Hi. A rental firm wants a self-driving UV-C disinfection tower for supermarkets: staff lock up, and it works the aisles overnight. We'd build 100 a year. These are hire units, so they get knocked about, ride in vans and roll over freshly mopped floors. Every surface 1 m away, in any direction, should get 20 mJ/cm² within a minute. It has to run 1.8 hours on a charge at a working draw of 560 W. Their depots already have 29.2 V, 10 A chargers for 25.6 V packs, so fit those.

It must pass an 800 mm clear doorway however its wheels happen to stand, be no taller than 1,350 mm so that staff can see over it, and weigh under 70 kg. I want at least 0.4 m/s forwards. It should climb a damp 1:12 loading ramp forwards, stand on it with the power off, and get over 10 mm door sills. With a flat battery, one person must be able to wheel it away. Lamps get changed at the depot by people without tools. Nobody may be caught in the light: lamps and wheels stop when a door opens, someone presses a stop or the radio link drops, and it can't light up until the operator is outside with the door shut.

We're a sheet-metal and machining shop. We can take on one small injection mould for this and no more, so keep the rest to what we can cut, fold and machine in small batches, or buy in.

---

## What the night shift asks

I budget 58 kg. The pieces could add up to 63, so every load below uses 63 kg, or 618 N. The hard cases are:

- a damp 1:12 ramp, which pulls with 618 × 0.083 = 51 N
- a push that puts the whole weight on two castors, 309 N each
- 560 W for 1.8 hours

## Lamps and works in one column

| Choice | Taken | Alternative | Why it loses |
|---|---|---|---|
| Layout | Lamps in a ring round battery and drive | Lamps on top of a drive box | 280 box + 74 lamp foot + 895 lamp + 151 crown = 1,400 mm |
| Lamp | T8, 55 W, 895 mm | T8, 1,200 mm | 154 + 1,200 + 151 = 1,505 mm |
| Lit at once | Eight of sixteen | All sixteen | About 1,080 W, so under an hour |
| Castors | On outriggers | Under the base plate, at 190 mm radius | About 51 N at the top tips it, against 109 N, before any lean |
| Drive wheels | Sprung | Fixed to the plate | With four castors down, a dip leaves a drive wheel hanging |
| Motor | Upright | Lying lengthwise | 218 mm from the axle; the core's radius is 154 |

Sixteen 70 mm housings stand on a 190 mm radius, 74.1 mm apart. From the lamp's axis, each window opens about 135 degrees. Alternate lamps form two banks, so either bank lights the full circle at 45 degree steps. The second bank is a spare set on a hired unit. Bank relay B feeds A through its opening contacts, so only one bank can burn.

Eight lamps give about 8 × 17.5 = 140 W of UV-C. Over a 1 m sphere that is 1.1 mW/cm². I count on half, about 0.5, which delivers the dose in 40 seconds. From dead ahead, a guard's rod and clips hide about 22 per cent of its lamp, which leaves 0.39 and makes it 51 seconds.

The lamps take 440 W. At 85 per cent from battery to lamp that is 518 W, and drive, computer, fan and coils bring it to about 560. A 25.6 V, 50 Ah battery holds 1,280 Wh; 80 per cent of that lasts 1.8 hours.

## Grip on a damp ramp

The drive wheels must fit inside the lamp ring, so the track is 242 mm. At 320 mm the tyres would run into the housings.

Each wheel trails a pivot 135 mm ahead of it and moves 16 mm each way. A 197 N spring presses 80 mm from the pivot: 197 × 80/135 plus 33 N of drive weight gives 150 N at the tyre. The castors keep about half of the tower's weight.

The pivot is 55 mm above the floor. Forward thrust therefore adds 55/135 of itself to the tyre load, and holding back takes as much off. Facing downhill at friction 0.3, each locked tyre holds 40 N, so the pair hold 80 N against 51. At full droop they hold about 51 N, with nothing to spare.

The springs press against a bridge on two studs. Its lock nuts are fully on before the springs are loaded, so they draw the preload down and let it off safely.

## From motor to floor

| Per wheel | Needed | Available |
|---|---|---|
| Torque, climbing with 2 % rolling drag | 64 N / 2 × 0.0625 m = 2.0 N m | 0.38 × 18 × 0.7 = 4.8 N m; peak 8 |
| Brake torque on the ramp | 1.6 N m | 0.24 × 18 = 4.3 N m |
| Motor speed at 0.5 m/s | 1,380 rpm | 3,000 rated |
| Gearhead torque | 8 N m peak | 12 N m |
| Outer 6002 bearing at full rise | 200 × 43.5/14 = 620 N | about 2.8 kN static |

The low ratio also allows pushing: at 1.4 m/s the motors turn 3,850 rpm, below their 6,000 limit. One locking knob on the crown frees both brakes through Bowden cables. It needs 13 mm of its 20 mm stroke.

## Lamp modules that slide out of the ring

Each module is a tube with a window, a folded mirror, and the same end block at both ends. Two pins in the base stop and clock it. Two M4 screws go down into the base, driven through the empty window. Its head floats 1.5 mm under the top plate on a locating screw, so sixteen tubes don't have to match in length. A module beside an outrigger comes out after its neighbour. Lamps twist out by hand.

A knock from a trolley can shatter an open lamp, so each window has a guard: a 5 mm rod over the lamp's full length, on seven clips of 2.5 mm spring wire that hug the housing. The 4.1 mm between housings takes only one wire, so neighbours' clips sit 12 mm apart in height. A clip lets go at about 13 N, and a guard peels off by hand from one end. What a trolley's knock does to it is to be tested. Four of the rods end about 48 mm below the crown's depth sensors, 4 mm inward of their axes. The computer must mask them out, and whether their glare spoils the rest of the view is to be tested.

## Nobody in the light

A two-channel safety relay opens at the stop button, the radio stop, the brake release or the charging plug. The radio stop covers the door switches, its door station and a lost link. The relay drops both contactors and both bank relays, closes the brakes and removes the motors' torque enable. RESET and START for the lamps are on the door station outside.

Motion detectors on a moving robot trip falsely, so they are muted while it drives and for about 3 s after. Door switches guard the area at all times; lidars and sonars watch the way ahead.

## Pieces for 100 towers a year

| Pieces | Material | Process and what it asks |
|---|---|---|
| Base and top plates | Aluminium 5052-H32 | Laser; holes finished in a jig |
| Spine, shelves, battery keeper | 5052-H32 | Laser and fold |
| Liner panels | 5052-H32, 0.5 mm | Laser and roll |
| Reflectors | Aluminium 1050-H14 | Laser, four folds |
| Outriggers | 6063-T6 | Slices of an extruded angle, ends milled |
| Housings, pillars, spacer tubes | 6063-T6 tube | Sawn; housing windows routed |
| Posts, pivot blocks, bridge, cleats | 6061-T6 bar | Sawn, drilled, tapped |
| Rockers | 6061-T6 | Milled; both bores in one set-up |
| Axles; pivot pins | Steel C45; stainless 420 | Turned; axle seats ground |
| Lamp guards | Stainless spring wire 301 on rod 304 | Clips bent by a spring maker; rods sawn; spot-welded in a jig |
| End blocks | PBT-GF30 V0 | Injection moulded with 0.6 degree draft |
| Crown | ASA | Vacuum formed with 3.5 degree draft, painted against UV-C |
| Lid | Acrylic | Laser, routed sinks |

The end block gets the only injection mould, because 32 per tower makes 3,200 a year.

Bought: castors, drive wheels, motors with brakes and encoders, gearheads, lamps, holders, ballasts, battery, inverter, switchgear, computer and sensors.

## Wires in the core

Cables run inside the liner, the crown and the lamp housings; only the rear lidar's lead passes under the base. Each lamp has a five-core lead that plugs in through the top plate; its fifth core earths housing and mirror. Motor leads hang in loops over the rockers. The Bowden sheaths have a free bow there that rolls as the rocker moves.

## Building and repairing it

1. Fit out the base, and lift the drives in from below, still without their motors.
2. Add outriggers, castors, springs and motors.
3. Stack shelves, spine and top plate on four tie rods.
4. Fit the inverter and switchgear, slide in the battery, and close the liner.
5. Add modules, fuses, sensor board and crown.
6. Push in the battery's service plug, close the lid, then fit the lamps and their wire guards.

Fuses, breaker and lamp plugs lie under the lid's four screws. For a repair in the core, four modules and the panel behind them come off one side with the tower on the floor.

## Verdicts

| Target | Verdict |
|---|---|
| 20 mJ/cm² at 1 m in a minute | To be tested with the guards on; estimate 51 s to the sides. Missed straight above, where top plate and lid shade everything: that needs a lamp on top, unless the rental firm, still to be asked, can do without |
| 1.8 h at 560 W | Met by calculation; draw to be tested |
| 25.6 V pack, 29.2 V 10 A charger | Met for voltage and current; the plug's fit to be tested |
| 800 mm doorway | 693 mm with castors turned outward; open until the feet against tipping are fitted within 800 mm |
| 1,350 mm height | Met: 1,200 mm |
| Under 70 kg | 58 kg by estimate, 63 at most, but without the feet; to be weighed with them |
| 0.4 m/s | Met: 0.5 m/s forwards |
| Climb and hold a damp 1:12 ramp | Climb met at ride height and friction 0.3, with about 102 N of grip against 64; at full droop it is 71 against 64, before the feet's weight. The hold has nothing to spare at full droop, 51 N against 51, and the feet will add weight, so whoever parks it there must also latch the rear castors' brakes. After a stop at night nobody does, so the springs must be worked out anew with the feet; to be tested at full weight |
| 10 mm sills | Missed from rest: travel is 16 mm, but a drive wheel needs friction of 0.65 to climb the edge from rest, and a damp floor gives 0.3. So sills are marked on the map, and the computer takes each one square on and forwards at 0.5 m/s, from half a metre back: ½ × 63 × 0.5² = 7.9 J, against at most 2 × 200 × 0.01 = 4 J to lift both wheels; what the knocks cost is to be tested. If it is stopped astride a sill, pushing it off takes about 2 × 150 × 0.65 = 195 N, and 84 N at the top can tip it. That stays open: a low push bar, or wedges at the sills, must be worked out |
| Push with a flat battery | Brakes free without power; pushing force to be tested |
| Lamp change without tools | Met: a guard's clips let go at about 13 N each, and the lamp twists out by hand |
| Stops and outside start | Built in; every input to be tested. Someone left inside may go unseen while the detectors are muted, so a search before START is to be agreed with the rental firm |
| One injection mould | Met; the crown's formed shell, the extruded angle, the guards' clips, the coil springs and the sensor board are to be bought in |
| Van rides and mopped floors | Not shown: the base is open round the wheels, near the motor driver, and has no lashing points. Splash guards and lashings are to be designed, then tried on the road and in the wet |

Of these weak spots I accept only the last:

- **Tipping.** About 55 N at the top lifts two castors, and the springs let the tower lean about 4 degrees. With the castors turned inward, roughly 84 N tips it. That is the price of grip on the ramp, but the usual tip test, a fifth of the weight at the top, asks 124 N, so it is missed. Fixed feet just off the floor, outside the castors' swing, must catch the lean; their reach within the 800 mm doorway and their clearance over sills and ramps are to be worked out. The model below still lacks these feet, and can't be released until it has them.
- **Reversing.** A stop in reverse lightens the castors, so reverse is limited to 0.2 m/s; whether that is slow enough is to be tested, and the limit lowered if not.
- **Core access.** There is no hatch, so even a new battery means removing four modules.

design.py (build123d, millimetres) builds the pieces and their assembly, and ends with product, the parts list, where each made piece names the folder of its shop programs. Its other words: bodies: what moves as one, the first standing still; joins: how the copies of a body hold; joints: a tree, each at 0 in the pose drawn; holds_by: the pair that keeps a setting, or hand, or load; stops: copies that meet at the end of a range; couples: gears, screws, belts and cables; rolls: how it runs on the floor; springs: their two ends; cables: drawn only; order: each copy with the way it comes from, and how far; show: about six seconds of the product at work; along: threaded on before the wire is fixed; yearly: how many are made in a year; spec: the ratings, loads, sizes and flows of such a product; drives: what moves each axis; unit: two parts of one bought reducer or screw. Part 1 of 3:

FILE: design.py
"""Mobile UV-C disinfection tower: sixteen lamp modules round a battery and a differential drive, under a lobed sensor crown.

x is to the right, z is up, and the robot drives toward -y. A pair is numbered right, then left.
"""
import math

from build123d import *


# Screws: clearance holes, tap drills and pitches. Threads in metal take a medium threadlocker, but those of the lid, the crown and the end blocks,
# where it would craze plastic, and the earth joints, which toothed washers and lock nuts secure.
CLEAR = {3: 3.4, 4: 4.5, 5: 5.5, 6: 6.6, 8: 9}
CORE = {3: 2.5, 4: 3.3, 5: 4.2, 6: 5, 8: 6.8, 12: 10.2}
LEAD = {3: 0.5, 4: 0.7, 5: 0.8, 6: 1, 8: 1.25, 12: 1.75}
TOOTHED = {3: (6, 0.4), 4: (8, 0.5)}  # toothed washers, DIN 6797 A: across and thick

# Base plate
BASE_Z, BASE_T, BASE_R, FLAT_R = 70, 10, 232, 228
BASE_TOP = BASE_Z + BASE_T
BAY_W, BAY_L, WELL_W, WELL_L, WELL_R = 200, 76, 42, 142, 8  # openings for gearheads, springs and wheels
SPRING_WELL = 34
CORNERS = (45, 135, 225, 315)

# Outriggers and castors
ARM_W, ARM_T, ARM_Z, ARM_INNER_R, ARM_OUTER_R, ARM_EDGE = 84, 12, 164, 8, 5, 2
CASTOR_XY = 248
ARM_REACH = round(CASTOR_XY * math.sqrt(2) - FLAT_R, 1)
ARM_SCREW_Z, ARM_SINK = (107, 150), 13.44  # ISO 10642 M6
# A wedge-shaped post stands behind each outrigger. Two M8 at 8 kN each keep its foot shut to 80 N m; a castor asks 50
POST_W, POST_D, POST_H, POST_LAND, POST_TAP, POST_SIDE_TAP = 50, 25, 80, 3, 17, 15
POST_SCREWS = [(-9, 8), (-9, -8)]
CASTOR_D, CASTOR_W, CASTOR_RIM, TRAIL, STEM = 125, 28, 98, 36, 12
PEDAL_Y, PEDAL_Z, PEDAL_SWING = 30, -30, 22
CASTOR_TURNS = (65, 90, 0, 0)  # rear right, rear left, front left, front right

# Lamp modules
MODULES, RING_R = 16, 190
PITCH = 360 / MODULES
ANGLES = [PITCH * (k + 0.5) for k in range(MODULES)]
TOP_Z, TOP_T, TOP_R = 1094, 4, 224
TUBE_D, TUBE_WALL = 70, 1.2
WINDOW_W, WINDOW_R, WINDOW_FROM, WINDOW_TO = 60, 25, 134, 1066
WINDOW_LIP, LIP_R = 16.3, 7  # the window is a flat-bottomed scoop this far from the axis, which leaves square lips 1 wide
GUARD_WIRE, GUARD_ARC, GUARD_LEG, GUARD_Z, GUARD_STEP = 2.5, 220, 5, range(184, 1025, 140), 12  # each window has a guard: seven wire clips on a rod, a step higher on every other module
GUARD_ROD, GUARD_ROD_EDGE, GUARD_FROM, GUARD_TO = 5, 0.5, 150, 1050
GUARD_R = (TUBE_D + GUARD_WIRE) / 2 - 0.15
GUARD_ROD_AT = GUARD_R + (GUARD_WIRE + GUARD_ROD) / 2 - 0.04  # the spot welds set the rod into its clips
MODULE_PLAY = 1.5  # a module is screwed to the base, and floats under the top plate on a locating screw
MODULE_TOP = TOP_Z - MODULE_PLAY
BLOCK_H, BLOCK_WALL, BLOCK_FLANGE, BLOCK_LEAD_IN, BLOCK_PLAY, DRAFT = 27, 2.5, 3, 1, 0.4, 0.6  # end block inside the tube
BOSS_X, BOSS_Y, BOSS_D = 21, 10, 10  # two M4 go down through the lower block into the base, driven through the window
BLOCK_SCREW, BLOCK_WASHER = 35, (9, 0.8)  # 0.5 N m puts 13 MPa on the block
EYE_Y, EYE_D, EYE_HOLE = 23, 10, 5.3  # takes the locating screw's shank
STOP_D, STOP_L, STOP_AT, STOP_ANGLE, STOP_NOTCH = 3, 12, 35.5, 160, 1.3  # two pins in the base stop and clock a module, by 120 degree notches in its flange
KEY_W, KEY_H = 11, 5.5
LINK_X, LINK_Y, LINK_HOLE = -25.5, 8, 6
EARTH_Z, EARTH_SPACER = 1058, 12  # ties housing and reflector to the lead's earth core, behind the upper holder
TAG_T, TAG_BARREL, TAG_L = 1, 3.6, {3: 11, 4: 14}  # ring terminals of the earth leads
TUBE_Z = BASE_TOP + BLOCK_FLANGE
TUBE_L = MODULE_TOP - BLOCK_FLANGE - TUBE_Z
NOTCH_L = 12  # clocks the tube on the end block's key
LAMP_X, LAMP_Z, LAMP_D, LAMP_L, LAMP_PINS, LAMP_GAP = 4, 154, 25.5, 894.6, 12.7, 895  # T8 lamp with G13 caps, IEC 60081
BAND_D, BAND_W, BAND_PITCH = 26.5, 5, 520  # two narrow bands round each tube
HOLDER_D, HOLDER_STEM, HOLDER_FLAT, HOLDER_TAIL = 28, 18, 8, 11
LAMP_PLUG_D, LAMP_PLUG_L, LAMP_PLUG_NOSE, LAMP_LEAD = 18, 42, (13, 8), 7  # plugged in through the top plate; lead 5 x 0.5 mm2, 300/500 V
LAMP_PLUG_Z = MODULE_TOP - BLOCK_H + HOLDER_TAIL
MIRROR_T, MIRROR_R, MIRROR_X, MIRROR_BACK, MIRROR_FACETS, MIRROR_BEND = 0.5, 1, -20.2, 16, (17, 25), 35
MIRROR_L = MODULE_TOP - BASE_TOP - 2 * BLOCK_H - 1
MIRROR_Z = (BASE_TOP + MODULE_TOP - MIRROR_L) / 2
MIRROR_TAB_W, MIRROR_TAB_L = 10, 4
LINER_R, LINER_T, LINER_GAP, LINER_HOLE = 154.6, 0.5, 0.6, 10  # four panels round the core, as long as the tubes
CLEAT_W, CLEAT_H, CLEAT_SCREW, CLEAT_TAP = 12, 28, 22, 10  # a cleat on each plate holds and earths a panel
CLEAT_AT = math.sqrt((LINER_R - LINER_T) ** 2 - (CLEAT_W / 2) ** 2) - CLEAT_W / 2
QUARTERS = (0, 90, 180, 270)
LINER_ANGLES = [PITCH * (k - 1.5) for k in range(MODULES // 4)]

# Crown and lid
CROWN_Z = TOP_Z + TOP_T
CROWN_H, CROWN_WALL, CROWN_DRAFT, CROWN_EDGE = 93.5, 2.8, 3.5, 7
LOBE_AT, LOBE_R, VALLEY_R = 216, 40, 9
CROWN_OPENING, PLUG_NOTCH, CROWN_SCREW, CROWN_SCREW_AT, VENT_AT, VENT_L, VENT_W = 198, 22, 8.5, 213, 234, 34, 9  # floor with its air inlets
# Each crown screw pulls its washer down on a steel sleeve that is clinched in the top plate, with 7 of thread.
# Only the washer's rubber face bears on the ASA: squeezed by a fifth, about 1.5 MPa and 150 N
SLEEVE_D, SLEEVE_L, CROWN_WASHER_D, CROWN_WASHER_T, CUSHION_T = 7.1, 8, 14, 1, 1.5
SENSOR_H, SWITCH_H, STOP_H = 64, 28, 50
SONAR_D, SONAR_HOLE, PIR_D, PIR_HOLE, PANEL_HOLE = 26, 23, 17, 15, 22.3  # panel switches to IEC 60947-5-1
SONAR_LOBES, PIR_LOBES = range(1, MODULES, 2), range(2, MODULES, 4)
DEPTH_LOBES = range(0, MODULES, 4)  # depth sensors in the crown's floor look down past the lamps, for overhangs and drops
PANEL = {"Stop button": (4, STOP_H), "Key switch": (5, SWITCH_H), "Charging socket": (1, SWITCH_H), "Hour meter": (6, SWITCH_H),
         "Release control": (3, SWITCH_H), "Isolator": (2, SWITCH_H)}  # lobe and height at the back
PANEL_LOBES = [k for k, _ in PANEL.values()]
PANEL_FLAT, PANEL_BLEND, PANEL_NOTCH, PANEL_NOTCH_AT, PANEL_DEPTH = 5, 12, 3.2, 11.3, 38  # these lobes have a flat 32 wide, and each hole a notch against turning
LID_POST_H, LID_POST_AF, LID_POST_TAP = 94, 13, 16  # the lid rests on these, just clear of the crown's trimmed rim
LID_Z, LID_R, LID_T = CROWN_Z + LID_POST_H, 268, 8
LID_HOLE, LID_SINK_D, LID_SINK = 6.5, 11, 4  # sunk screws on nylon washers

# Differential drive under the column, whose tyres and gearheads reach below the base; x from the centre outward
WHEEL_D, WHEEL_W, WHEEL_RIM, WHEEL_X, WHEEL_WEB, WHEEL_BORE, WHEEL_BOLTS = 125, 30, 100, 106, 6, 18, 22
AXLE_Z = WHEEL_D / 2
# Each wheel trails a low pivot, and rises or droops 16. At rest it bears 150 N (100 drooped, 200 risen), so the castors keep half of the weight.
# Thrust adds 55 / 135 of itself to that load; reversing, or braking from forward travel, takes as much off.
# The tyres then still hold 80 N on a damp floor (friction 0.3), where a 1:12 ramp asks 51; on a dry one (0.5) they back the castors over 8 mm.
# A stop in reverse loads the wheels and lightens the castors, so it reverses at 0.2 m/s at most.
ROCKER_X, ROCKER_T, ROCKER_BOSS, ROCKER_R, ROCKER_SWING = 70, 26, 30, 8, 7
ROCKER_OUT = ROCKER_X + ROCKER_T
PIVOT_Y, PIVOT_Z, PIVOT_D, PIVOT_BOSS, BUSH_D, BUSH_L, BUSH_GAP = -135, 55, 12, 12, 14, 12, 1.2
NOSE_L, NOSE_R = 29, 4  # ahead of the pivot; it meets the base at the end of the droop
SPRING_X, SPRING_Y, SEAT_Z, SEAT_END = ROCKER_X + ROCKER_T / 2, -55, 60, -100
SPRING_D, SPRING_WIRE, SPRING_COILS, SPRING_L, SPRING_FREE = 28, 3.2, 8, 60.5, 83  # 8.75 N/mm, 197 N as fitted
BUFFER_D, BUFFER_TIP, BUFFER_H, BUFFER_STUD = 20, 14, 25, 10
BEARING_BORE, BEARING_D, BEARING_W, RING_D, SPACER_W = 15, 32, 9, 20.4, 5  # 6002-2RS
BEARING_X = (ROCKER_OUT - 2 * BEARING_W - SPACER_W, ROCKER_OUT - BEARING_W)
INNER_SPACER, OUTER_SPACER = (19, 15.1), (31.9, 28)
COVER_W, COVER_T, COVER_HOLE, GEAR_BOLTS = 56, 3, 28, 40
AXLE_FROM, AXLE_SLIP, AXLE_SEAT, COLLAR_D = 36, 14.98, 15.01, 19.5  # seats 15 h7 and k6
HUB_D, HUB_T, HUB_PILOT = 42, 6, 17.95  # the axle's flange; the wheel leaves its short pilot within the well
AXLE_TO = WHEEL_X + 3
AXLE_GROOVE, AXLE_CLIP = 12, 1.3  # DIN 6799
KEY_SIZE, KEY_L, KEY_DEPTH, KEY_X = 5, 20, 3, 52  # DIN 6885 A
GEAR_W, GEAR_TOP, RATIO = 58, 78, 18  # pushed by hand at 1.4 m/s, the motors turn 3850 rpm and give 23 V
MOTOR_X = ROCKER_X - GEAR_W / 2
MOTOR_Z = AXLE_Z + GEAR_TOP
MOTOR_D, MOTOR_L, FLANGE_W, FLANGE_T, MOTOR_BOLTS, MOTOR_PILOT = 52, 90, 57, 5, 47.14, 38.1  # NEMA 23 face
BRAKE_D, BRAKE_L, ENCODER_D, ENCODER_L = 50, 32, 40, 18
LEVER_X, LEVER_Z, LEVER_L, LEVER_SWING = -33, 16, 30, 20  # the hand release hangs on the brake's inner side; it frees the disc from 15 degrees on
LUG_AT, LUG_T, LUG_W = 17, 8, 10
ADJUSTER_THREAD, ADJUSTER_HEAD, ADJUSTER_SEAT = 15, 8, 6  # M5, 3.5 each way; set for 2 of slack, so that the brake closes fully
# The knob locks anywhere in its stroke. Slack 2, play 1 in 190 degrees of sheath and 10 at the levers leave 7 in hand.
RELEASE_STROKE, RELEASE_PULL, SHEATH_D, SHEATH_R, WIRE_D = 20, 13, 4, 55, 1.2
BRAKE_Z = MOTOR_Z + MOTOR_L
CHOCK_W, CHOCK_L, CHOCK_H, CHOCK_SCREWS, CHOCK_SINK_D, CHOCK_SINK = 20, 60, 27, 26, 11, 6
DOWEL_D, DOWEL_L, CHOCK_DOWELS = 5, 16, 48
DOWEL_SLOT_L, DOWEL_SLOT_W, DOWEL_SLOT_H = 6, 5.04, 9  # one dowel places a pivot block; the other, in a slot, only squares it
CHOCK_X = ROCKER_OUT + BUSH_GAP + CHOCK_W / 2
PIN_D, PIN_L, PIN_HEAD_D, PIN_HEAD_L, PIN_GROOVE, PIN_CLIP = 11.96, 53, 18, 3, 9, 1.1
PIN_X = CHOCK_X + CHOCK_W / 2
PIN_GRIP = PIN_X - ROCKER_X + BUSH_GAP
# The bridge slides on two studs in line with the springs. On the slack springs it stands 22.5 high, and its nuts are already fully on:
# they draw it down to the spacers, and let the preload off again.
BRIDGE, STUD_X, STUD_L = (196, 30, 10), 48, 110
BRIDGE_Z = SEAT_Z + SPRING_L
BRIDGE_SPACER = BRIDGE_Z - BASE_TOP
BRIDGE_STUDS = [(s * STUD_X, SPRING_Y) for s in (1, -1)]
DRIVER, DRIVER_Y, DRIVER_SCREWS = (104, 70, 26), 82, (116, 56)
CHOPPER, CHOPPER_X, CHOPPER_SCREWS = (28, 44, 22), -82, 54
LIDAR_Y, REAR_LIDAR_Y, LIDAR_W, LIDAR_SCREWS = -120, 195, 38.6, 52  # each lidar sees what the drive hides from the other
LIDAR_PASS, LIDAR_PASS_D, IMU_Y, IMU_SCREWS = (20, 132), 14, -86, 40
BASE_EARTH, EARTH_STUD = (118, 82), 20

# Rack in the core
RODS = [(x, y) for x in (50, -50) for y in (129, -129)]
ROD_Z, ROD_L = 61, 1050
SPACER_D, SPACER_WALL, SPACER_L = 12, 1.5, 240
SHELF_T, SHELF_R, SHELF_LIP, SHELF_W, SHELF_TAB, SHELF_NOTCH = 4, 4, 28, 244, 52, 64
SHELF_RIM = LINER_R - LINER_T - 0.4  # backs the liner's panels at their seams
SHELF_WINDOW, SHELF_WINDOW_Y = (130, 90), -30
SHELF_Z = BASE_TOP + SPACER_L
BATTERY, BATTERY_PLAY, PLUG, PLUG_Y, PLUG_Z = (180, 210, 234), 2, (16, 37, 48), 50, 490  # 50 A two-pole plug on its left side
BATTERY_Z = SHELF_Z + SHELF_T
PAD, PAD_SQUEEZE = (8, 120, 30), 0.3
KEEPER_T, KEEPER_R, KEEPER_W, KEEPER_H, KEEPER_SLOT = 3, 3, 140, 42, 8  # its slots set the pad's squeeze
KEEPER_X = -BATTERY[0] / 2 - PAD[0] * (1 - PAD_SQUEEZE)
KEEPER_SCREWS = [(-113, y) for y in (55, 0, -55)]
CLIP, CLIP_WALL, CLIP_Z, CLIP_Y = (18, 16, 12), 2, 19, 14  # cable clips on the shelves' lips
SPINE_Z = BATTERY_Z + SPACER_L + SHELF_T
PILLAR_D, PILLAR_WALL, PILLAR_L = 16, 3, TOP_Z - SPINE_Z  # on the tie rods; they set the top plate's height
SPINE_T, SPINE_R, SPINE_W, SPINE_FOOT, SPINE_TAB, SPINE_TAB_X, SPINE_PLAY = 4, 4, 240, 48, 16, 40, 2
SPINE_SCREWS = [(x, -38) for x in (90, 30, -30, -90)]
BALLAST, BALLAST_Z, BALLAST_SCREWS = (40, 256, 28), 900, 268
BALLAST_X = (62.5, 12.5, -37.5, -87.5)  # the front row is turned about, so each screw ends between two ballasts of the other row
INVERTER, INVERTER_Z, INVERTER_SCREWS = (200, 110, 70), 650, (160, 122)
RAIL_Z, RAIL_L, RAIL_END = 665, 230, 10  # top-hat rail 35 x 7.5, EN 60715
SWITCHGEAR = {  # place along the rail, width, height, depth
    "Left end stop": (-97, 6, 52, 36), "Earth block": (-87.5, 12, 80, 60), "Precharge unit": (-69.5, 22.5, 80, 70),
    "Lamp contactor": (-39.5, 36, 80, 84), "Drive contactor": (-3, 36, 80, 84),
    "Safety relay": (27, 22.5, 99, 108), "Bank relay A": (46.5, 16, 80, 70), "Bank relay B": (63, 16, 80, 70),
    "Minus block": (81.5, 20, 80, 56), "Right end stop": (95, 6, 52, 36)}
PASS_Z, PASS_D, SMALL_PASS_D, EARTH_PASS_X = 736, 32, 24, -96
SPINE_EARTH = (-110, 590)

# On the top plate
REAR_PASS, FRONT_PASS, POWER_PASS, LAMP_PASS_AT = (0, 85), (0, -85), (46, 86), 128
TOP_EARTH, SHEATH_PASS_AT = (-58, -94), 134
# The battery's plus passes a finger-safe socket under the lid. With its plug out, all that lies beyond is dead.
SERVICE_AT, SERVICE, SERVICE_FLANGE, SERVICE_SCREWS, SERVICE_NOSE = (-45, 92), (36, 20, 30), (42, 42, 2), 32, (30, 14, 20)
SERVICE_GRIP = 0.04  # the socket's contacts pinch the plug's nose
FUSE_RAIL_X, FUSE_RAIL_L = 122, 116  # what is reset, tested or changed by hand lies under the lid
FUSEGEAR = {  # place along the rail, width, height, depth
    "Rear end stop": (51.5, 6, 52, 36), "Charge diode": (39, 18, 80, 56), "Fuse block": (11.5, 36, 86, 66), "Breaker": (-16, 18, 86, 74),
    "Radio stop": (-37, 22.5, 80, 56), "Front end stop": (-52, 6, 52, 36)}
FAN_X, FAN_W, FAN_H, FAN_HOLE, FAN_SCREWS, FILTER_T = -102, 80, 25, 76, 71.5, 5
GRILLE_W, GRILLE_PITCH, GRILLE = 8, 11, (36, 60, 72, 76, 72, 60, 36)
COMPUTER_X, COMPUTER, COMPUTER_SCREWS = -10, (90, 64, 28), 76
BOARD, BOARD_SCREWS, STANDOFF_L = (140, 116, 1.6), (128, 104), 45
BOARD_Z = CROWN_Z + STANDOFF_L
SENSOR_SOCKETS = {1: (58, 18), 2: (45, 46), 3: (15, 46), 5: (-15, 46), 6: (-45, 46), 7: (-58, 18),
                  9: (-58, -18), 10: (-45, -46), 11: (-15, -46), 13: (15, -46), 14: (45, -46), 15: (58, -18)}
SOCKETS = {"supply": (-32, 28), "relays": (0, 30), "interlock": (22, 30), "contactor": (42, 30), "fan": (-30, -30), "hours": (0, -30), "computer": (30, -30),
           "start": (56, -30), "moving": (-8, 18)}

ON_FLOOR = (Align.CENTER, Align.CENTER, Align.MIN)
HANGING = (Align.CENTER, Align.CENTER, Align.MAX)
CUT = Mode.SUBTRACT
SIDES = (1, -1)
UP, DOWN, FRONT, BACK, RIGHT, LEFT = (0, 0, 1), (0, 0, -1), (0, -1, 0), (0, 1, 0), (1, 0, 0), (-1, 0, 0)


def polar(radius, angle):
    return radius * math.cos(math.radians(angle)), radius * math.sin(math.radians(angle))


def corners_of(width, length, x=0, y=0):
    return [(x + i * width / 2, y + j * length / 2) for i in SIDES for j in SIDES]


def turned(*profile):
    """A half section of (radius, z) points, to be revolved about Z."""
    with BuildSketch(Plane.XZ) as half:
        Polygon(*profile, align=None)
    return half.sketch


def folded(plane, midline, thickness, radius):
    """The section of a bent sheet."""
    with BuildSketch(plane) as section:
        with BuildLine():
            FilletPolyline(*midline, radius=radius + thickness / 2)
        trace(line_width=thickness)
    return section.sketch


# ---------------------------------------------------------------- base

def around(angles, radius, *spots):
    """Spots given about a point at that radius, repeated at each angle."""
    return [tuple(Vector(radius + x, y).rotate(Axis.Z, a))[:2] for a in angles for x, y in spots]


STOPS = [polar(STOP_AT, s * STOP_ANGLE) for s in SIDES]
BLOCK_SCREWS = around(ANGLES, RING_R, *[(BOSS_X, s * BOSS_Y) for s in SIDES])
POST_BOLTS = around(CORNERS, FLAT_R, *POST_SCREWS)
CHOCK_BOLTS = corners_of(2 * CHOCK_X, CHOCK_SCREWS, y=PIVOT_Y)
DRIVER_BOLTS = corners_of(*DRIVER_SCREWS, y=DRIVER_Y)
CHOPPER_BOLTS = [(CHOPPER_X, DRIVER_Y + s * CHOPPER_SCREWS / 2) for s in SIDES]
SENSOR_BOLTS = [(s * LIDAR_SCREWS / 2, LIDAR_Y) for s in SIDES] + [(s * IMU_SCREWS / 2, IMU_Y) for s in SIDES]
REAR_LIDAR_BOLTS = [(0, REAR_LIDAR_Y + s * LIDAR_SCREWS / 2) for s in SIDES]
CLEATS = [polar(CLEAT_AT, a) for a in QUARTERS]
BASE_HOLES = {  # kind: (diameter, places)
    "screw": (CLEAR[4], CLEATS),
    "bolt": (CLEAR[8], RODS + POST_BOLTS),
    "stop pin": (STOP_D, around(ANGLES, RING_R, *STOPS)),  # H7
    "dowel": (DOWEL_D, corners_of(2 * CHOCK_X, CHOCK_DOWELS, y=PIVOT_Y)),  # H7
    "M8": (8, BRIDGE_STUDS),
    "M6": (6, CHOCK_BOLTS),
    "M4": (4, [BASE_EARTH] + DRIVER_BOLTS + CHOPPER_BOLTS + BLOCK_SCREWS),
    "M3": (3, SENSOR_BOLTS + REAR_LIDAR_BOLTS),
}


def base_blank():
    with BuildSketch() as opening:
        Rectangle(BAY_W + WELL_W, BAY_L)
        with GridLocations(BAY_W + WELL_W, 0, 2, 1):
            Rectangle(WELL_W, WELL_L)
        with GridLocations(BAY_W, 0, 2, 1):
            Rectangle(2 * SPRING_WELL, WELL_L / 2, align=(Align.CENTER, Align.MAX))
        fillet(opening.vertices(), WELL_R)
    with BuildSketch() as blank:
        Circle(BASE_R)
        Rectangle(2 * FLAT_R, 2 * FLAT_R, rotation=CORNERS[0], mode=Mode.INTERSECT)
        add(opening.sketch, mode=CUT)
        with Locations((0, LIDAR_Y)):
            RectangleRounded(LIDAR_W + 1.4, LIDAR_W + 1.4, 4, mode=CUT)
        with Locations(LIDAR_PASS):
            Circle(LIDAR_PASS_D / 2, mode=CUT)
    return blank.sketch


def make_base_plate():
    with BuildPart() as plate:
        extrude(base_blank(), BASE_T)
        for diameter, places in BASE_HOLES.values():
            with Locations(*places):
                Hole(diameter / 2)
    return plate.part


def outrigger_section(stock=0):
    """The extruded angle: x runs out from the base's flat, y is the height above the floor."""
    tip, top = ARM_REACH + ARM_W / 2 + stock, ARM_Z + ARM_T
    with BuildSketch() as section:
        Polygon((0, BASE_Z), (ARM_T, BASE_Z), (ARM_T, ARM_Z), (tip, ARM_Z), (tip, top), (0, top), align=None)
        fillet(section.vertices().sort_by_distance((ARM_T, ARM_Z))[0], ARM_INNER_R)
        fillet(section.vertices().sort_by_distance((0, top))[0], ARM_OUTER_R)
    return section.sketch


def make_outrigger():
    with BuildPart() as arm:
        with BuildSketch():
            SlotCenterToCenter(2 * ARM_REACH, ARM_W)
        extrude(amount=ARM_Z + ARM_T)
        fillet(arm.edges().group_by(Axis.Z)[-1], ARM_EDGE)
        extrude(Plane.XZ * outrigger_section(1), ARM_W, both=True, mode=Mode.INTERSECT)
        with Locations((ARM_REACH, 0, ARM_Z)):
            Hole(12 / 2)  # M12 for the castor's stem
        with Locations(Plane.YZ.offset(ARM_T)), Locations(*[(0, z) for z in ARM_SCREW_Z]):
            CounterSinkHole(CLEAR[6] / 2, ARM_SINK / 2, counter_sink_angle=90)
    return arm.part


POST_SECTION = [(0, -POST_W / 2), (0, POST_W / 2), (-POST_LAND, POST_W / 2), (-POST_D, POST_LAND), (-POST_D, -POST_LAND), (-POST_LAND, -POST_W / 2)]


def make_post():
    """Origin at the foot of the face that carries the outrigger."""
    with BuildPart() as post:
        with BuildSketch():
            Polygon(*POST_SECTION, align=None)
        extrude(amount=POST_H)
        with Locations(*POST_SCREWS):
            Cylinder(8 / 2, POST_TAP, align=ON_FLOOR, mode=CUT)
            Cylinder(CORE[8] / 2, POST_TAP + 4, align=ON_FLOOR, mode=CUT)
        with Locations(Plane.YZ), Locations(*[(0, z - BASE_TOP) for z in ARM_SCREW_Z]):
            Hole(6 / 2, POST_SIDE_TAP)
            Hole(CORE[6] / 2, POST_SIDE_TAP + 3)
    return post.part


# ---------------------------------------------------------------- castor (bought): origin under the outrigger, trailing toward +y

CASTOR_DROP = ARM_Z - CASTOR_D / 2


def make_castor_head():
    with BuildPart() as head:
        revolve(turned((0, STEM), (5.2, STEM), (6, STEM - 0.8), (6, -4), (16, -4), (23, -7), (25, -12), (7, -12), (7, -17.1), (18, -17.1), (18, -22), (0, -22)))
        with BuildSketch():
            RegularPolygon(19 / 2, 6, major_radius=False)
        extrude(amount=-4)
    return head.part


def make_castor_fork():
    with BuildPart() as fork:
        with BuildSketch(Plane.YZ):
            with Locations((0, -22)):
                RectangleRounded(54, 19.9, 3)
            with Locations((30, -40)):
                Circle(12)
            with Locations((TRAIL, -CASTOR_DROP)):
                Circle(12)
            make_hull()
        extrude(amount=27, both=True)
        with BuildSketch(Plane.XZ) as front:
            Polygon((-19.5, -120), (19.5, -120), (19.5, -88), (27, -45), (27, -12.05), (-27, -12.05), (-27, -45), (-19.5, -88), align=None)
            fillet(front.vertices().group_by(Axis.Y)[-1], 5)
            Polygon((-17, -121), (17, -121), (17, -88), (24.5, -45), (19, -27), (-19, -27), (-24.5, -45), (-17, -88), align=None, mode=CUT)
        extrude(amount=60, both=True, mode=Mode.INTERSECT)
        with BuildSketch():
            Circle(28)
            Rectangle(56, 60, align=(Align.CENTER, Align.MIN))
        extrude(amount=-120, mode=Mode.INTERSECT)
        revolve(turned((0, -10), (7.1, -10), (7.1, -17), (18.5, -17), (18.5, -28), (0, -28)), mode=CUT)
        with Locations(Plane.YZ), Locations((TRAIL, -CASTOR_DROP)):
            Cylinder(8 / 2, 52)
        with Locations(Plane.YZ), Locations((PEDAL_Y, PEDAL_Z)):
            Cylinder(4.1 / 2, 60, mode=CUT)
        for side in SIDES:
            with BuildSketch(Plane.YZ.offset(side * 19.5)), Locations((TRAIL, -CASTOR_DROP)):
                RegularPolygon(13 / 2, 6, major_radius=False)
            extrude(amount=side * 5)
    return fork.part


def make_castor_pedal():
    with BuildPart() as pedal:
        with BuildSketch(Plane.YZ), Locations((PEDAL_Y, PEDAL_Z)):
            Polygon((0, -3), (14, -3.9), (36, 1), (58, 16), (56, 19), (35, 6), (14, 3), (0, 3), align=None)
            Circle(3)
        extrude(amount=18, both=True)
        with Locations(Plane.YZ), Locations((PEDAL_Y, PEDAL_Z)):
            Cylinder(4 / 2, 54)
    return pedal.part


def make_castor_wheel():
    rim = CASTOR_RIM / 2
    with BuildPart() as wheel:
        revolve(turned((4.05, -16.9), (12, -16.9), (16, -15), (40, -13), (42, -10), (rim, -12), (rim, 12), (42, 10), (40, 13), (16, 15), (12, 16.9), (4.05, 16.9)))
    return wheel.part


def tyre(diameter, rim, width, shoulder):
    with BuildPart() as tread:
        Cylinder(diameter / 2, width)
        fillet(tread.edges().filter_by(GeomType.CIRCLE), shoulder)
        Hole(rim / 2)
    return tread.part


def make_castor_tyre():
    return tyre(CASTOR_D, CASTOR_RIM, CASTOR_W, 10)


# ---------------------------------------------------------------- lamp module: origin on the tube's axis, x outward


def make_lamp_housing():
    middle, length = (WINDOW_FROM + WINDOW_TO) / 2 - TUBE_Z, WINDOW_TO - WINDOW_FROM
    with BuildPart() as tube:
        Cylinder(TUBE_D / 2, TUBE_L, align=ON_FLOOR)
        Hole(TUBE_D / 2 - TUBE_WALL)
        with BuildSketch(Plane.XZ), Locations((WINDOW_LIP, middle)):
            RectangleRounded(TUBE_D, length, WINDOW_R, align=(Align.MIN, Align.CENTER))
        extrude(amount=TUBE_D, both=True, mode=CUT)
        with BuildSketch(Plane.YZ), Locations((0, middle)):
            RectangleRounded(WINDOW_W, length - 2 * (WINDOW_R - LIP_R), LIP_R)
        extrude(amount=TUBE_D, mode=CUT)
        with BuildSketch(Plane.YZ):
            with Locations((0, 0), (0, TUBE_L)):
                SlotOverall(2 * NOTCH_L, KEY_W + 0.4, rotation=90)
            with Locations((0, EARTH_Z - TUBE_Z)):
                Circle(CLEAR[3] / 2)
        extrude(amount=-TUBE_D, mode=CUT)
    return tube.part


def make_guard_clip():
    """Spring wire that hugs the housing and keeps a hand off the lamp."""
    with BuildPart() as clip:
        with BuildLine() as path:
            bow = CenterArc((0, 0), GUARD_R, -GUARD_ARC / 2, GUARD_ARC)
            leg = Line(bow @ 0 - (bow % 0) * GUARD_LEG, bow @ 0)
            Line(bow @ 1, bow @ 1 + (bow % 1) * GUARD_LEG)
        with BuildSketch(Plane(leg @ 0, z_dir=leg % 0)):
            Circle(GUARD_WIRE / 2)
        sweep(path=path.wire())
    return clip.part


def make_guard_rod():
    with BuildPart() as rod:
        Cylinder(GUARD_ROD / 2, GUARD_TO - GUARD_FROM, align=ON_FLOOR)
        chamfer(rod.edges().filter_by(GeomType.CIRCLE), GUARD_ROD_EDGE)
    return rod.part


def holder_section(play):
    """The holder's stem, with the flat that clocks it."""
    with BuildSketch() as section:
        Circle(HOLDER_STEM / 2 + play)
        with Locations((-HOLDER_FLAT - play, 0)):
            Rectangle(HOLDER_STEM, HOLDER_STEM, align=(Align.MAX, Align.CENTER), mode=CUT)
    return section.sketch


SPIGOT_R = TUBE_D / 2 - TUBE_WALL - BLOCK_PLAY / 2
DECK_Z = BLOCK_H - BLOCK_WALL


def make_end_block():
    lean, cup, rim = BLOCK_H * math.tan(math.radians(DRAFT)), SPIGOT_R - BLOCK_WALL, TUBE_D / 2
    bosses, eye = [(BOSS_X, s * BOSS_Y) for s in SIDES], (0, EYE_Y)
    with BuildPart() as block:
        with BuildSketch(Plane.XZ) as half:
            Polygon((cup, 0), (rim - BLOCK_LEAD_IN, 0), (rim, BLOCK_LEAD_IN), (rim - 0.05, BLOCK_FLANGE), (SPIGOT_R, BLOCK_FLANGE), (SPIGOT_R - lean, BLOCK_H),
                    (0, BLOCK_H), (0, DECK_Z), (cup - lean, DECK_Z), align=None)
            fillet(half.vertices().sort_by_distance((SPIGOT_R, BLOCK_H))[0], 2.5)
            fillet(half.vertices().sort_by_distance((cup - lean, DECK_Z))[0], 1)
        revolve()
        with Locations(*bosses):
            Cone(BOSS_D / 2 - lean, BOSS_D / 2, DECK_Z, align=ON_FLOOR)
        with Locations(eye):
            Cone(EYE_D / 2 - lean, EYE_D / 2, DECK_Z, align=ON_FLOOR)
        for x, y in [*bosses, eye]:
            with BuildSketch(Plane((x, y, 0), x_dir=(-y, x, 0), z_dir=(x, y, 0))):
                Polygon((-0.6, 4), (0.6, 4), (0.6 + lean, DECK_Z), (-0.6 - lean, DECK_Z), align=None)
            extrude(amount=cup - math.hypot(x, y) + 0.5)
        with BuildSketch(Plane.XY.offset(BLOCK_FLANGE)), Locations((-SPIGOT_R, 0)):
            Rectangle(1.8, KEY_W)
        extrude(amount=KEY_H, taper=1)
        with BuildSketch(), Locations(*[Rot(0, 0, s * STOP_ANGLE) * Pos(rim - STOP_NOTCH, 0) for s in SIDES]):
            Polygon((0, 0), polar(2 * STOP_D, -60), polar(2 * STOP_D, 60), align=None)
        extrude(amount=BLOCK_FLANGE, mode=CUT)
        with Locations(*bosses):
            Cone(CLEAR[4] / 2 + lean, CLEAR[4] / 2, DECK_Z, align=ON_FLOOR, mode=CUT)
        with Locations(eye):
            Cone(EYE_HOLE / 2 + lean / 2, EYE_HOLE / 2 - lean / 2, DECK_Z, align=ON_FLOOR, mode=CUT)
            Cone(EYE_HOLE / 2 + BLOCK_LEAD_IN, EYE_HOLE / 2, BLOCK_LEAD_IN, align=ON_FLOOR, mode=CUT)
        with BuildSketch(Plane.XY.offset(DECK_Z)):
            with Locations((LAMP_X, 0)):
                add(holder_section(0.1))
            with Locations(*[(LINK_X, s * LINK_Y) for s in SIDES]):
                Circle(LINK_HOLE / 2)
            with Locations(*bosses):
                Circle(CLEAR[4] / 2)
            with Locations((MIRROR_X - MIRROR_T / 2, 0)):
                Rectangle(1.1, MIRROR_TAB_W + 0.6)
        extrude(amount=BLOCK_WALL, mode=CUT)
    return block.part


def mirror_line():
    """The middle of the reflector's sheet, from one edge to the other."""
    half = [Vector(MIRROR_X - MIRROR_T / 2, MIRROR_BACK / 2)]
    for k, length in enumerate(MIRROR_FACETS, 1):
        half.append(half[-1] + Vector(polar(length, 90 - k * MIRROR_BEND)))
    return [(p.X, -p.Y) for p in reversed(half)] + [(p.X, p.Y) for p in half]


def make_reflector():
    with BuildPart() as mirror_sheet:
        extrude(folded(Plane.XY, mirror_line(), MIRROR_T, MIRROR_R), MIRROR_L, dir=UP)
        with Locations((MIRROR_X - MIRROR_T / 2, 0, MIRROR_L / 2)):
            Box(MIRROR_T, MIRROR_TAB_W, MIRROR_L + 2 * MIRROR_TAB_L)
        with Locations(Plane.YZ), Locations((0, EARTH_Z - MIRROR_Z)):
            Hole(CLEAR[3] / 2, TUBE_D / 2)
    return mirror_sheet.part


def holder(height):
    """G13 twist-lock holder that snaps into the end block's deck; z = 0 on the deck."""
    with BuildPart() as body:
        Cylinder(HOLDER_D / 2, height, align=ON_FLOOR)
        chamfer(body.edges().sort_by(Axis.Z)[-1], 1)
        extrude(holder_section(0), -HOLDER_TAIL)
        for side in SIDES:
            with BuildSketch(Plane.YZ):
                Polygon((side * 8, -BLOCK_WALL - 0.05), (side * 9.6, -BLOCK_WALL - 0.05), (side * 8.8, -8), (side * 8, -8), align=None)
            extrude(amount=2, both=True)
        with BuildSketch(Plane.XY.offset(height)):
            Circle(LAMP_PINS / 2 + 1.2)
            Circle(LAMP_PINS / 2 - 1.2, mode=CUT)
            with Locations((-LAMP_PINS / 2, 0)):
                Rectangle(HOLDER_D, 3, align=(Align.MIN, Align.CENTER))
        extrude(amount=-8, mode=CUT)
    return body.part


def make_lower_holder():
    return holder(LAMP_Z - BASE_TOP - BLOCK_H)


def make_upper_holder():
    body = holder(MODULE_TOP - BLOCK_H - LAMP_Z - LAMP_GAP)
    with BuildPart() as inlet:
        add(body)
        extrude(Plane.XY.offset(-HOLDER_TAIL) * plug_nose(), LAMP_PLUG_NOSE[1], mode=CUT)
    return inlet.part


def plug_nose():
    """A flat keys the plug."""
    with BuildSketch() as nose:
        Circle(LAMP_PLUG_NOSE[0] / 2)
        with Locations((1 - LAMP_PLUG_NOSE[0] / 2, 0)):
            Rectangle(2, LAMP_PLUG_D, align=(Align.MAX, Align.CENTER), mode=CUT)
    return nose.sketch


def make_lamp_plug():
    """The upper end is its cord grip."""
    r = LAMP_PLUG_D / 2
    with BuildPart() as plug:
        revolve(turned((0, 0), (r - 1, 0), (r, 2), (r, LAMP_PLUG_L - 10), (r - 2, LAMP_PLUG_L - 9), (r - 3, LAMP_PLUG_L), (0, LAMP_PLUG_L)))
        extrude(plug_nose(), -LAMP_PLUG_NOSE[1])
    return plug.part


def make_lamp():
    r, cap = LAMP_D / 2, 14
    with BuildPart() as lamp:
        revolve(turned((0, 0), (r - 0.8, 0), (r - 0.8, cap), (r, cap + 3), (r, LAMP_L - cap - 3), (r - 0.8, LAMP_L - cap), (r - 0.8, LAMP_L), (0, LAMP_L)))
        with Locations((0, 0, LAMP_L / 2)), GridLocations(0, LAMP_PINS, 1, 2):
            Cylinder(2.36 / 2, LAMP_L + 2 * 7)
        with Locations(*[(0, 0, (LAMP_L + s * BAND_PITCH) / 2) for s in SIDES]):
            Cylinder(BAND_D / 2, BAND_W)
    return lamp.part


LINER_SCREW_Z = (BASE_TOP + CLEAT_SCREW, TOP_Z - CLEAT_SCREW)
LINER_HOLES = [(CLEAR[4], 0, z) for z in LINER_SCREW_Z] + [(LINER_HOLE, a, EARTH_Z) for a in LINER_ANGLES]  # the large ones clear the modules' earth screws


def make_liner_panel():
    """A quarter of the core's wall, about +x."""
    arc = 90 - math.degrees(LINER_GAP / LINER_R)
    with BuildPart() as panel:
        with BuildSketch(Plane.XZ.rotated((0, 0, -arc / 2))), Locations((LINER_R, 0)):
            Rectangle(LINER_T, TUBE_L, align=(Align.MAX, Align.MIN))
        revolve(revolution_arc=arc)
        for diameter, a, z in LINER_HOLES:
            with Locations(Rot(0, 0, a) * Pos(LINER_R, 0, z - TUBE_Z) * Rot(0, 90, 0)):
                Cylinder(diameter / 2, 4, mode=CUT)
    return panel.part


def make_liner_cleat():
    with BuildPart() as cleat:
        Box(CLEAT_W, CLEAT_W, CLEAT_H, align=ON_FLOOR)
        Cylinder(4 / 2, CLEAT_TAP, align=ON_FLOOR, mode=CUT)
        Cylinder(CORE[4] / 2, CLEAT_TAP + 3, align=ON_FLOOR, mode=CUT)
        with Locations(Plane.YZ), Locations((0, CLEAT_SCREW)):
            Cylinder(4 / 2, CLEAT_W, mode=CUT)
    return cleat.part


# ---------------------------------------------------------------- top plate, crown and lid

CROWN_SCREWS = [polar(CROWN_SCREW_AT, a + PITCH / 2) for a in ANGLES]
FAN_BOLTS = corners_of(FAN_SCREWS, FAN_SCREWS, x=FAN_X)
COMPUTER_BOLTS = [(COMPUTER_X, s * COMPUTER_SCREWS / 2) for s in SIDES]
FUSE_RAIL_BOLTS = [(FUSE_RAIL_X, s * (FUSE_RAIL_L / 2 - RAIL_END)) for s in SIDES]
SERVICE_BOLTS = [(SERVICE_AT[0], SERVICE_AT[1] + s * SERVICE_SCREWS / 2) for s in SIDES]
SHEATH_PASS = polar(SHEATH_PASS_AT, ANGLES[PANEL["Release control"][0]])
LAMP_PLUGS = around(ANGLES, RING_R, (LAMP_X, 0))
TOP_HOLES = {
    "plug": (LAMP_PLUG_D + 1, LAMP_PLUGS),
    "sleeve": (SLEEVE_D, CROWN_SCREWS),
    "sheath": (SMALL_PASS_D, [SHEATH_PASS]),
    "cleat": (CLEAR[4], CLEATS),
    "rod": (CLEAR[8], RODS),
    "harness": (PASS_D, [REAR_PASS, FRONT_PASS, POWER_PASS] + [polar(LAMP_PASS_AT, a) for a in CORNERS]),
    "M5": (5, around(ANGLES, RING_R, (0, -EYE_Y))),
    "M4": (4, FAN_BOLTS + COMPUTER_BOLTS + FUSE_RAIL_BOLTS + SERVICE_BOLTS + [TOP_EARTH]),
    "M3": (3, corners_of(*BOARD_SCREWS)),
}


def grille():
    """Slots too narrow for a finger, over the fan's opening."""
    with BuildSketch() as slots:
        for place, length in zip(GridLocations(0, GRILLE_PITCH, 1, len(GRILLE)).locations, GRILLE):
            with Locations(place):
                SlotOverall(length, GRILLE_W)
    return slots.sketch


def make_top_plate():
    slots = grille()
    with BuildPart() as plate:
        with BuildSketch():
            Circle(TOP_R)
            with Locations((FAN_X, 0)):
                add(slots, mode=CUT)
            with GridLocations(2 * SPINE_TAB_X, 0, 2, 1):
                SlotOverall(SPINE_TAB + 2 * SPINE_T, SPINE_T + 0.6, mode=CUT)
            with Locations(SERVICE_AT):
                RectangleRounded(SERVICE[0] + 1, SERVICE[1] + 1, 3, mode=CUT)
        extrude(amount=TOP_T)
        for diameter, places in TOP_HOLES.values():
            with Locations(*places):
                Hole(diameter / 2)
    return plate.part


def lobes(grow):
    """The crown's outline, offset outward by grow: round lobes joined by round valleys, with flats for the panel units."""
    half = math.radians(PITCH / 2)
    valley_at = LOBE_AT * math.cos(half) + math.sqrt((LOBE_R + VALLEY_R) ** 2 - (LOBE_AT * math.sin(half)) ** 2)
    share, flat = (LOBE_R + grow) / (LOBE_R + VALLEY_R), LOBE_AT + LOBE_R + grow - PANEL_FLAT

    def touch(lobe, valley):
        return Vector(polar(LOBE_AT, lobe)) * (1 - share) + Vector(polar(valley_at, valley)) * share

    with BuildSketch() as outline:
        with BuildLine():
            for a in ANGLES:
                valley = a + PITCH / 2
                ThreePointArc(touch(a, valley - PITCH), polar(LOBE_AT + LOBE_R + grow, a), touch(a, valley))
                ThreePointArc(touch(a, valley), polar(valley_at - VALLEY_R + grow, valley), touch(a + PITCH, valley))
        make_face()
        for k in PANEL_LOBES:
            with PolarLocations(flat, 1, ANGLES[k]):
                Rectangle(2 * PANEL_FLAT, 2 * LOBE_R, align=(Align.MIN, Align.CENTER), mode=CUT)
            fillet(outline.vertices().sort_by_distance(polar(flat, ANGLES[k]))[:2], PANEL_BLEND + grow)
    return outline.sketch


def crown_body(inset=0, height=CROWN_H):
    """The crown as a solid, or the room in it that is inset by its wall."""
    with BuildPart() as body:
        outline = lobes(inset * (math.tan(math.radians(CROWN_DRAFT)) - 1))
        extrude(Plane.XY.offset(inset) * outline, height - inset, taper=-CROWN_DRAFT)
        fillet(body.edges().group_by(Axis.Z)[0], CROWN_EDGE - inset)
    return body.part


def on_lobe(k, height):
    """A place on the crest or flat of lobe k, with z square to the wall and y up."""
    crest = LOBE_AT + LOBE_R - PANEL_FLAT * (k in PANEL_LOBES) + height * math.tan(math.radians(CROWN_DRAFT))
    return Rot(0, 0, ANGLES[k]) * Pos(crest, 0, height) * Rot(0, 90 + CROWN_DRAFT, 0) * Rot(0, 0, 90)


CROWN_HOLES = {PANEL_NOTCH: [on_lobe(*place) * Pos(0, PANEL_NOTCH_AT, 0) for place in PANEL.values()], PANEL_HOLE: [on_lobe(*place) for place in PANEL.values()],
               SONAR_HOLE: [on_lobe(k, SENSOR_H) for k in SONAR_LOBES], PIR_HOLE: [on_lobe(k, SENSOR_H) for k in PIR_LOBES]}
DEPTH_SENSORS = [polar(VENT_AT, ANGLES[k]) for k in DEPTH_LOBES]
VENT_ANGLES = [a for k, a in enumerate(ANGLES) if k not in DEPTH_LOBES]


def make_crown():
    outside, room = crown_body(), crown_body(CROWN_WALL, CROWN_H + 1)
    with BuildPart() as crown:
        add(outside)
        add(room, mode=CUT)
        with BuildSketch():
            Circle(CROWN_OPENING)
            with Locations(*LAMP_PLUGS):
                Circle(PLUG_NOTCH / 2)
            with Locations(*CROWN_SCREWS):
                Circle(CROWN_SCREW / 2)
            with Locations(*DEPTH_SENSORS):
                Circle(PIR_HOLE / 2)
            with Locations(*[Rot(0, 0, a) * Pos(VENT_AT, 0) for a in VENT_ANGLES]):
                SlotOverall(VENT_L, VENT_W, rotation=90)
        extrude(amount=CROWN_WALL, mode=CUT)
        for diameter, places in CROWN_HOLES.items():
            with Locations(*places):
                Cylinder(diameter / 2, 14, mode=CUT)
    return crown.part


def make_lid():
    with BuildPart() as lid:
        Cylinder(LID_R, LID_T, align=ON_FLOOR)
        with Locations((0, 0, LID_T)), Locations(*RODS):
            CounterBoreHole(LID_HOLE / 2, LID_SINK_D / 2, LID_SINK)
    return lid.part


def make_lid_post():
    with BuildPart() as post:
        with BuildSketch():
            RegularPolygon(LID_POST_AF / 2, 6, major_radius=False)
        extrude(amount=LID_POST_H)
        Cylinder(8 / 2, LID_POST_TAP, align=ON_FLOOR, mode=CUT)
        Cylinder(CORE[8] / 2, LID_POST_TAP + 4, align=ON_FLOOR, mode=CUT)
        with Locations((0, 0, LID_POST_H)):
            Hole(5 / 2, LID_POST_TAP)
            Hole(CORE[5] / 2, LID_POST_TAP + 4)
    return post.part


def make_sensor_board():
    with BuildPart() as board:
        with BuildSketch():
            RectangleRounded(BOARD[0], BOARD[1], 4)
            with Locations(*corners_of(*BOARD_SCREWS)):
                Circle(3.2 / 2, mode=CUT)
        extrude(amount=BOARD[2])
    return board.part


# ---------------------------------------------------------------- drive: origin on the axle, x outward as on the right side


def rocker_outline():
    """x is the robot's y, and y the height above the axle."""
    b, pivot, seat, nose = ROCKER_BOSS, PIVOT_Z - AXLE_Z, SEAT_Z - AXLE_Z, PIVOT_Y - NOSE_L
    with BuildSketch() as outline:
        Polygon((-b, -b), (b, -b), (b, b), (-b, b), (-b, seat), (SEAT_END, seat), (PIVOT_Y, pivot + PIVOT_BOSS), (nose, pivot + PIVOT_BOSS), (nose, pivot + 2),
                (PIVOT_Y - PIVOT_BOSS / 2, pivot - PIVOT_BOSS), align=None)
        fillet(outline.vertices().filter_by_position(Axis.X, nose + 1, b), ROCKER_R)
        fillet(outline.vertices().group_by(Axis.X)[0], NOSE_R)
    return outline.sketch


def make_rocker():
    with BuildPart() as rocker:
        extrude(Plane.YZ * rocker_outline(), ROCKER_T)
        with BuildSketch(Plane.YZ):
            Circle(BEARING_D / 2)  # H7
            with Locations((PIVOT_Y, PIVOT_Z - AXLE_Z)):
                Circle(BUSH_D / 2)  # H7
            with GridLocations(GEAR_BOLTS, GEAR_BOLTS, 2, 2):
                Circle(CLEAR[5] / 2)
        extrude(amount=ROCKER_T, mode=CUT)
        chamfer(rocker.edges().filter_by(GeomType.CIRCLE).filter_by(lambda e: round(2 * e.radius, 1) in (BEARING_D, BUSH_D)), 0.5)
        with Locations((ROCKER_T / 2, SPRING_Y, SEAT_Z - AXLE_Z)):
            Hole(6 / 2, BUFFER_STUD + 2)
            Hole(CORE[6] / 2, BUFFER_STUD + 5)
    return rocker.part

def make_axle():
    """Along z, which counts from the robot's centre."""
    slip, seat, collar, groove, clip = AXLE_SLIP / 2, AXLE_SEAT / 2, COLLAR_D / 2, AXLE_GROOVE / 2, BEARING_X[0]
    hub, pilot = HUB_D / 2, HUB_PILOT / 2
    with BuildPart() as axle:
        revolve(turned((0, AXLE_FROM), (slip - 0.8, AXLE_FROM), (slip, AXLE_FROM + 0.8), (slip, clip - AXLE_CLIP - 0.05), (groove, clip - AXLE_CLIP - 0.05), (groove, clip), (seat, clip),
                       (seat, ROCKER_OUT), (collar, ROCKER_OUT), (collar, WHEEL_X - HUB_T), (hub, WHEEL_X - HUB_T), (hub, WHEEL_X),
                       (pilot, WHEEL_X), (pilot, AXLE_TO - 0.5), (pilot - 0.5, AXLE_TO), (0, AXLE_TO)))
        with Locations((0, 0, WHEEL_X)), GridLocations(WHEEL_BOLTS, WHEEL_BOLTS, 2, 2):
            Hole(5 / 2, HUB_T)
        with BuildSketch(Plane.YZ.offset(BEARING_BORE / 2 - KEY_DEPTH)), Locations((0, KEY_X)):
            SlotOverall(KEY_L, KEY_SIZE, rotation=90)
        extrude(amount=KEY_SIZE, mode=CUT)
    return axle.part


def sleeve(outside, bore, length, edge=0):
    with BuildPart() as ring:
        Cylinder(outside / 2, length, align=ON_FLOOR)
        Hole(bore / 2)
        if edge:
            chamfer(ring.edges().filter_by(GeomType.CIRCLE), edge)
    return ring.part


def make_inner_spacer():
    return sleeve(*INNER_SPACER, SPACER_W)


def make_outer_spacer():
    return sleeve(*OUTER_SPACER, SPACER_W)


def make_bearing_cover():
    with BuildPart() as cover:
        with BuildSketch():
            RectangleRounded(COVER_W, COVER_W, 6)
            Circle(COVER_HOLE / 2, mode=CUT)
            with GridLocations(GEAR_BOLTS, GEAR_BOLTS, 2, 2):
                Circle(CLEAR[5] / 2, mode=CUT)
        extrude(amount=COVER_T)
    return cover.part


def make_pivot_block():
    """It hangs under the base by its foot, z = 0."""
    with BuildPart() as block:
        Box(CHOCK_W, CHOCK_L, CHOCK_H, align=ON_FLOOR)
        with Locations(Plane.YZ), Locations((0, BASE_Z - PIVOT_Z)):
            Cylinder(PIVOT_D / 2, CHOCK_W, mode=CUT)  # H7
        chamfer(block.edges().filter_by(GeomType.CIRCLE), 0.5)
        with Locations((0, CHOCK_DOWELS / 2)):
            Hole(DOWEL_D / 2)  # H7
        with BuildSketch(), Locations((0, -CHOCK_DOWELS / 2)):
            SlotOverall(DOWEL_SLOT_L, DOWEL_SLOT_W, rotation=90)
        extrude(amount=DOWEL_SLOT_H, mode=CUT)
        with Locations((0, 0, CHOCK_H)):
            Hole(5 / 2, CHOCK_H - BASE_Z + PIVOT_Z)
            with GridLocations(0, CHOCK_SCREWS, 1, 2):
                CounterBoreHole(CLEAR[6] / 2, CHOCK_SINK_D / 2, CHOCK_SINK)
    return block.part


def make_pivot_pin():
    """Along z from under the head."""
    with BuildPart() as pin:
        Cylinder(PIN_D / 2, PIN_L, align=ON_FLOOR)
        chamfer(pin.edges().sort_by(Axis.Z)[-1], 0.8)
        Cylinder(PIN_HEAD_D / 2, PIN_HEAD_L, align=HANGING)
        with BuildSketch(Plane.XZ), Locations((PIN_GROOVE / 2, PIN_GRIP)):
            Rectangle(PIN_D, PIN_CLIP + 0.05, align=(Align.MIN, Align.MIN))
        revolve(mode=CUT)
    return pin.part


def make_spring_bridge():
    with BuildPart() as bridge:
        Box(*BRIDGE, align=ON_FLOOR)
        with GridLocations(2 * STUD_X, 0, 2, 1):
            Hole(CLEAR[8] / 2)
        with GridLocations(2 * SPRING_X, 0, 2, 1):
            Hole(6 / 2)  # M6 for the buffers
    return bridge.part


def make_bridge_spacer():
    return sleeve(PILLAR_D, PILLAR_D - 2 * PILLAR_WALL, BRIDGE_SPACER)


def make_spring():
    return sleeve(SPRING_D, SPRING_D - 2 * SPRING_WIRE, SPRING_L)


def keyed_bore():
    """A 15 mm bore with its DIN 6885 keyway toward x."""
    with BuildSketch() as bore:
        Circle(BEARING_BORE / 2)
        Rectangle(BEARING_BORE / 2 + 2.3, KEY_SIZE + 0.02, align=(Align.MIN, Align.CENTER))
    return bore.sketch


def make_wheel_hub():
    rim, w = WHEEL_RIM / 2, WHEEL_W
    with BuildPart() as hub:
        revolve(turned((WHEEL_BORE / 2, 0), (rim, 0), (rim, w), (rim - 4, w), (rim - 6, WHEEL_WEB), (WHEEL_BORE / 2, WHEEL_WEB)))
        with GridLocations(WHEEL_BOLTS, WHEEL_BOLTS, 2, 2):
            Hole(CLEAR[5] / 2)
        with PolarLocations(33, 6):
            Hole(16 / 2)
    return hub.part


def make_wheel_tyre():
    return tyre(WHEEL_D, WHEEL_RIM, WHEEL_W, 5)


def make_gearhead_case():
    """Origin where the motor's axis meets the axle."""
    with BuildPart() as case:
        Box(GEAR_W, 2 * ROCKER_BOSS, 2 * ROCKER_BOSS)
        fillet(case.edges().filter_by(Axis.X), 6)
        Cylinder(MOTOR_D / 2, GEAR_TOP, align=ON_FLOOR)
        with BuildSketch(Plane.XY.offset(GEAR_TOP)):
            RectangleRounded(FLANGE_W, FLANGE_W, 4)
            with GridLocations(MOTOR_BOLTS, MOTOR_BOLTS, 2, 2):
                Circle(4 / 2, mode=CUT)
        extrude(amount=-10)
        with Locations(Plane.YZ.offset(GEAR_W / 2)):
            Cylinder(BEARING_D / 2 - 0.02, BEARING_X[0] - ROCKER_X, align=ON_FLOOR)
            with GridLocations(GEAR_BOLTS, GEAR_BOLTS, 2, 2):
                Cylinder(5 / 2, 14, align=HANGING, mode=CUT)
            Cylinder(COVER_HOLE / 2, 2 * (GEAR_W - 4), mode=CUT)
        with Locations(Plane.YZ):
            Cylinder(26, 28, mode=CUT)
        revolve(turned((0, 0), (6.05, 0), (6.05, 34), (20.05, 34), (20.05, 62), (MOTOR_PILOT / 2 + 0.02, 62), (MOTOR_PILOT / 2 + 0.02, GEAR_TOP), (0, GEAR_TOP)), mode=CUT)
    return case.part


def make_gearhead_output():
    """The hollow shaft with its bevel wheel; z = 0 on the motor's axis."""
    with BuildPart() as output:
        r, end = COVER_HOLE / 2 - 0.05, GEAR_W / 2
        revolve(turned((0, 4.1 - end), (r, 4.1 - end), (r, 5.2), (15, 5.2), (24, 8.2), (24, 13.9), (r, 13.9), (r, end - 1), (0, end - 1)))
        extrude(keyed_bore(), end, both=True, mode=CUT)
    return output.part


def motor_shaft():
    """The 8 mm shaft with its flat."""
    with BuildSketch() as section:
        Circle(8 / 2)
        with Locations((3.5, 0)):
            Rectangle(2, 8, align=(Align.MIN, Align.CENTER), mode=CUT)
    return section.sketch


def make_gearhead_input():
    """The planetary stage with its bevel pinion."""
    with BuildPart() as pinion:
        revolve(turned((0, 15), (5, 15), (8, 24), (6, 24), (6, 34.1), (20, 34.1), (20, 61.9), (9, 61.9), (9, GEAR_TOP - 4), (0, GEAR_TOP - 4)))
        extrude(Plane.XY.offset(GEAR_TOP) * motor_shaft(), -22, mode=CUT)
    return pinion.part


def make_motor_stator():
    with BuildPart() as stator:
        with BuildSketch():
            RectangleRounded(FLANGE_W, FLANGE_W, 4)
            with GridLocations(MOTOR_BOLTS, MOTOR_BOLTS, 2, 2):
                Circle(CLEAR[4] / 2, mode=CUT)
        extrude(amount=FLANGE_T)
        Cylinder(MOTOR_D / 2, MOTOR_L, align=ON_FLOOR)
        Cylinder(MOTOR_PILOT / 2, 1.6, align=HANGING)
        revolve(turned((0, -2), (4.05, -2), (4.05, 10), (14.5, 10), (14.5, MOTOR_L - 10), (4.05, MOTOR_L - 10), (4.05, MOTOR_L), (0, MOTOR_L)), mode=CUT)
    return stator.part


def make_motor_rotor():
    top = MOTOR_L + BRAKE_L + ENCODER_L - 5
    with BuildPart() as rotor:
        revolve(turned((0, -2), (4, -2), (4, 10.1), (14, 10.1), (14, MOTOR_L - 10.1), (4, MOTOR_L - 10.1), (4, top), (0, top)))
        extrude(motor_shaft(), -20)
    return rotor.part


def make_brake():
    """Spring-applied: the coil, or the lever's camshaft, lifts the armature off the disc. The lever works either way, so its yoke has a tapped lug on each side."""
    r, eye, bar = BRAKE_D / 2, LEVER_Z - LEVER_L, 6
    with BuildPart() as brake:
        revolve(turned((4.5, 0), (r, 0), (r, BRAKE_L - 1), (r - 1, BRAKE_L), (4.5, BRAKE_L), (4.5, 9.1), (20.5, 9.1), (20.5, 3.9), (4.5, 3.9)))
        with Locations((-r, 0, LEVER_Z + bar)):
            Box(LUG_W, LUG_AT, bar, align=ON_FLOOR)
        with BuildSketch(Plane.YZ.offset(LEVER_X)), Locations((0, eye - bar)):
            Rectangle(2 * (LUG_AT + LUG_T), LEVER_L + 3 * bar, align=(Align.CENTER, Align.MIN))
            Rectangle(2 * LUG_AT, LEVER_L + 2 * bar, align=(Align.CENTER, Align.MIN), mode=CUT)
        extrude(amount=LUG_W / 2, both=True)
        with Locations(Plane.XZ), Locations((LEVER_X, eye)):
            Cylinder(5 / 2, 2 * (LUG_AT + LUG_T), mode=CUT)
        with Locations(Plane.YZ.offset(-r)), Locations((0, LEVER_Z)):
            Cylinder(5.1 / 2, 20, mode=CUT)
    return brake.part


def make_brake_lever():
    """The wire's Z-nipple hooks into its eye."""
    with BuildPart() as lever:
        with BuildSketch(Plane.YZ.offset(LEVER_X)):
            with Locations((0, LEVER_Z - LEVER_L / 2)):
                SlotCenterToCenter(LEVER_L, 6, rotation=90)
            with Locations((0, LEVER_Z - LEVER_L)):
                Circle(2.5 / 2, mode=CUT)
        extrude(amount=2, both=True)
        with Locations(Plane.YZ.offset(LEVER_X)), Locations((0, LEVER_Z)):
            Cylinder(5 / 2, 17.9, align=ON_FLOOR)
    return lever.part
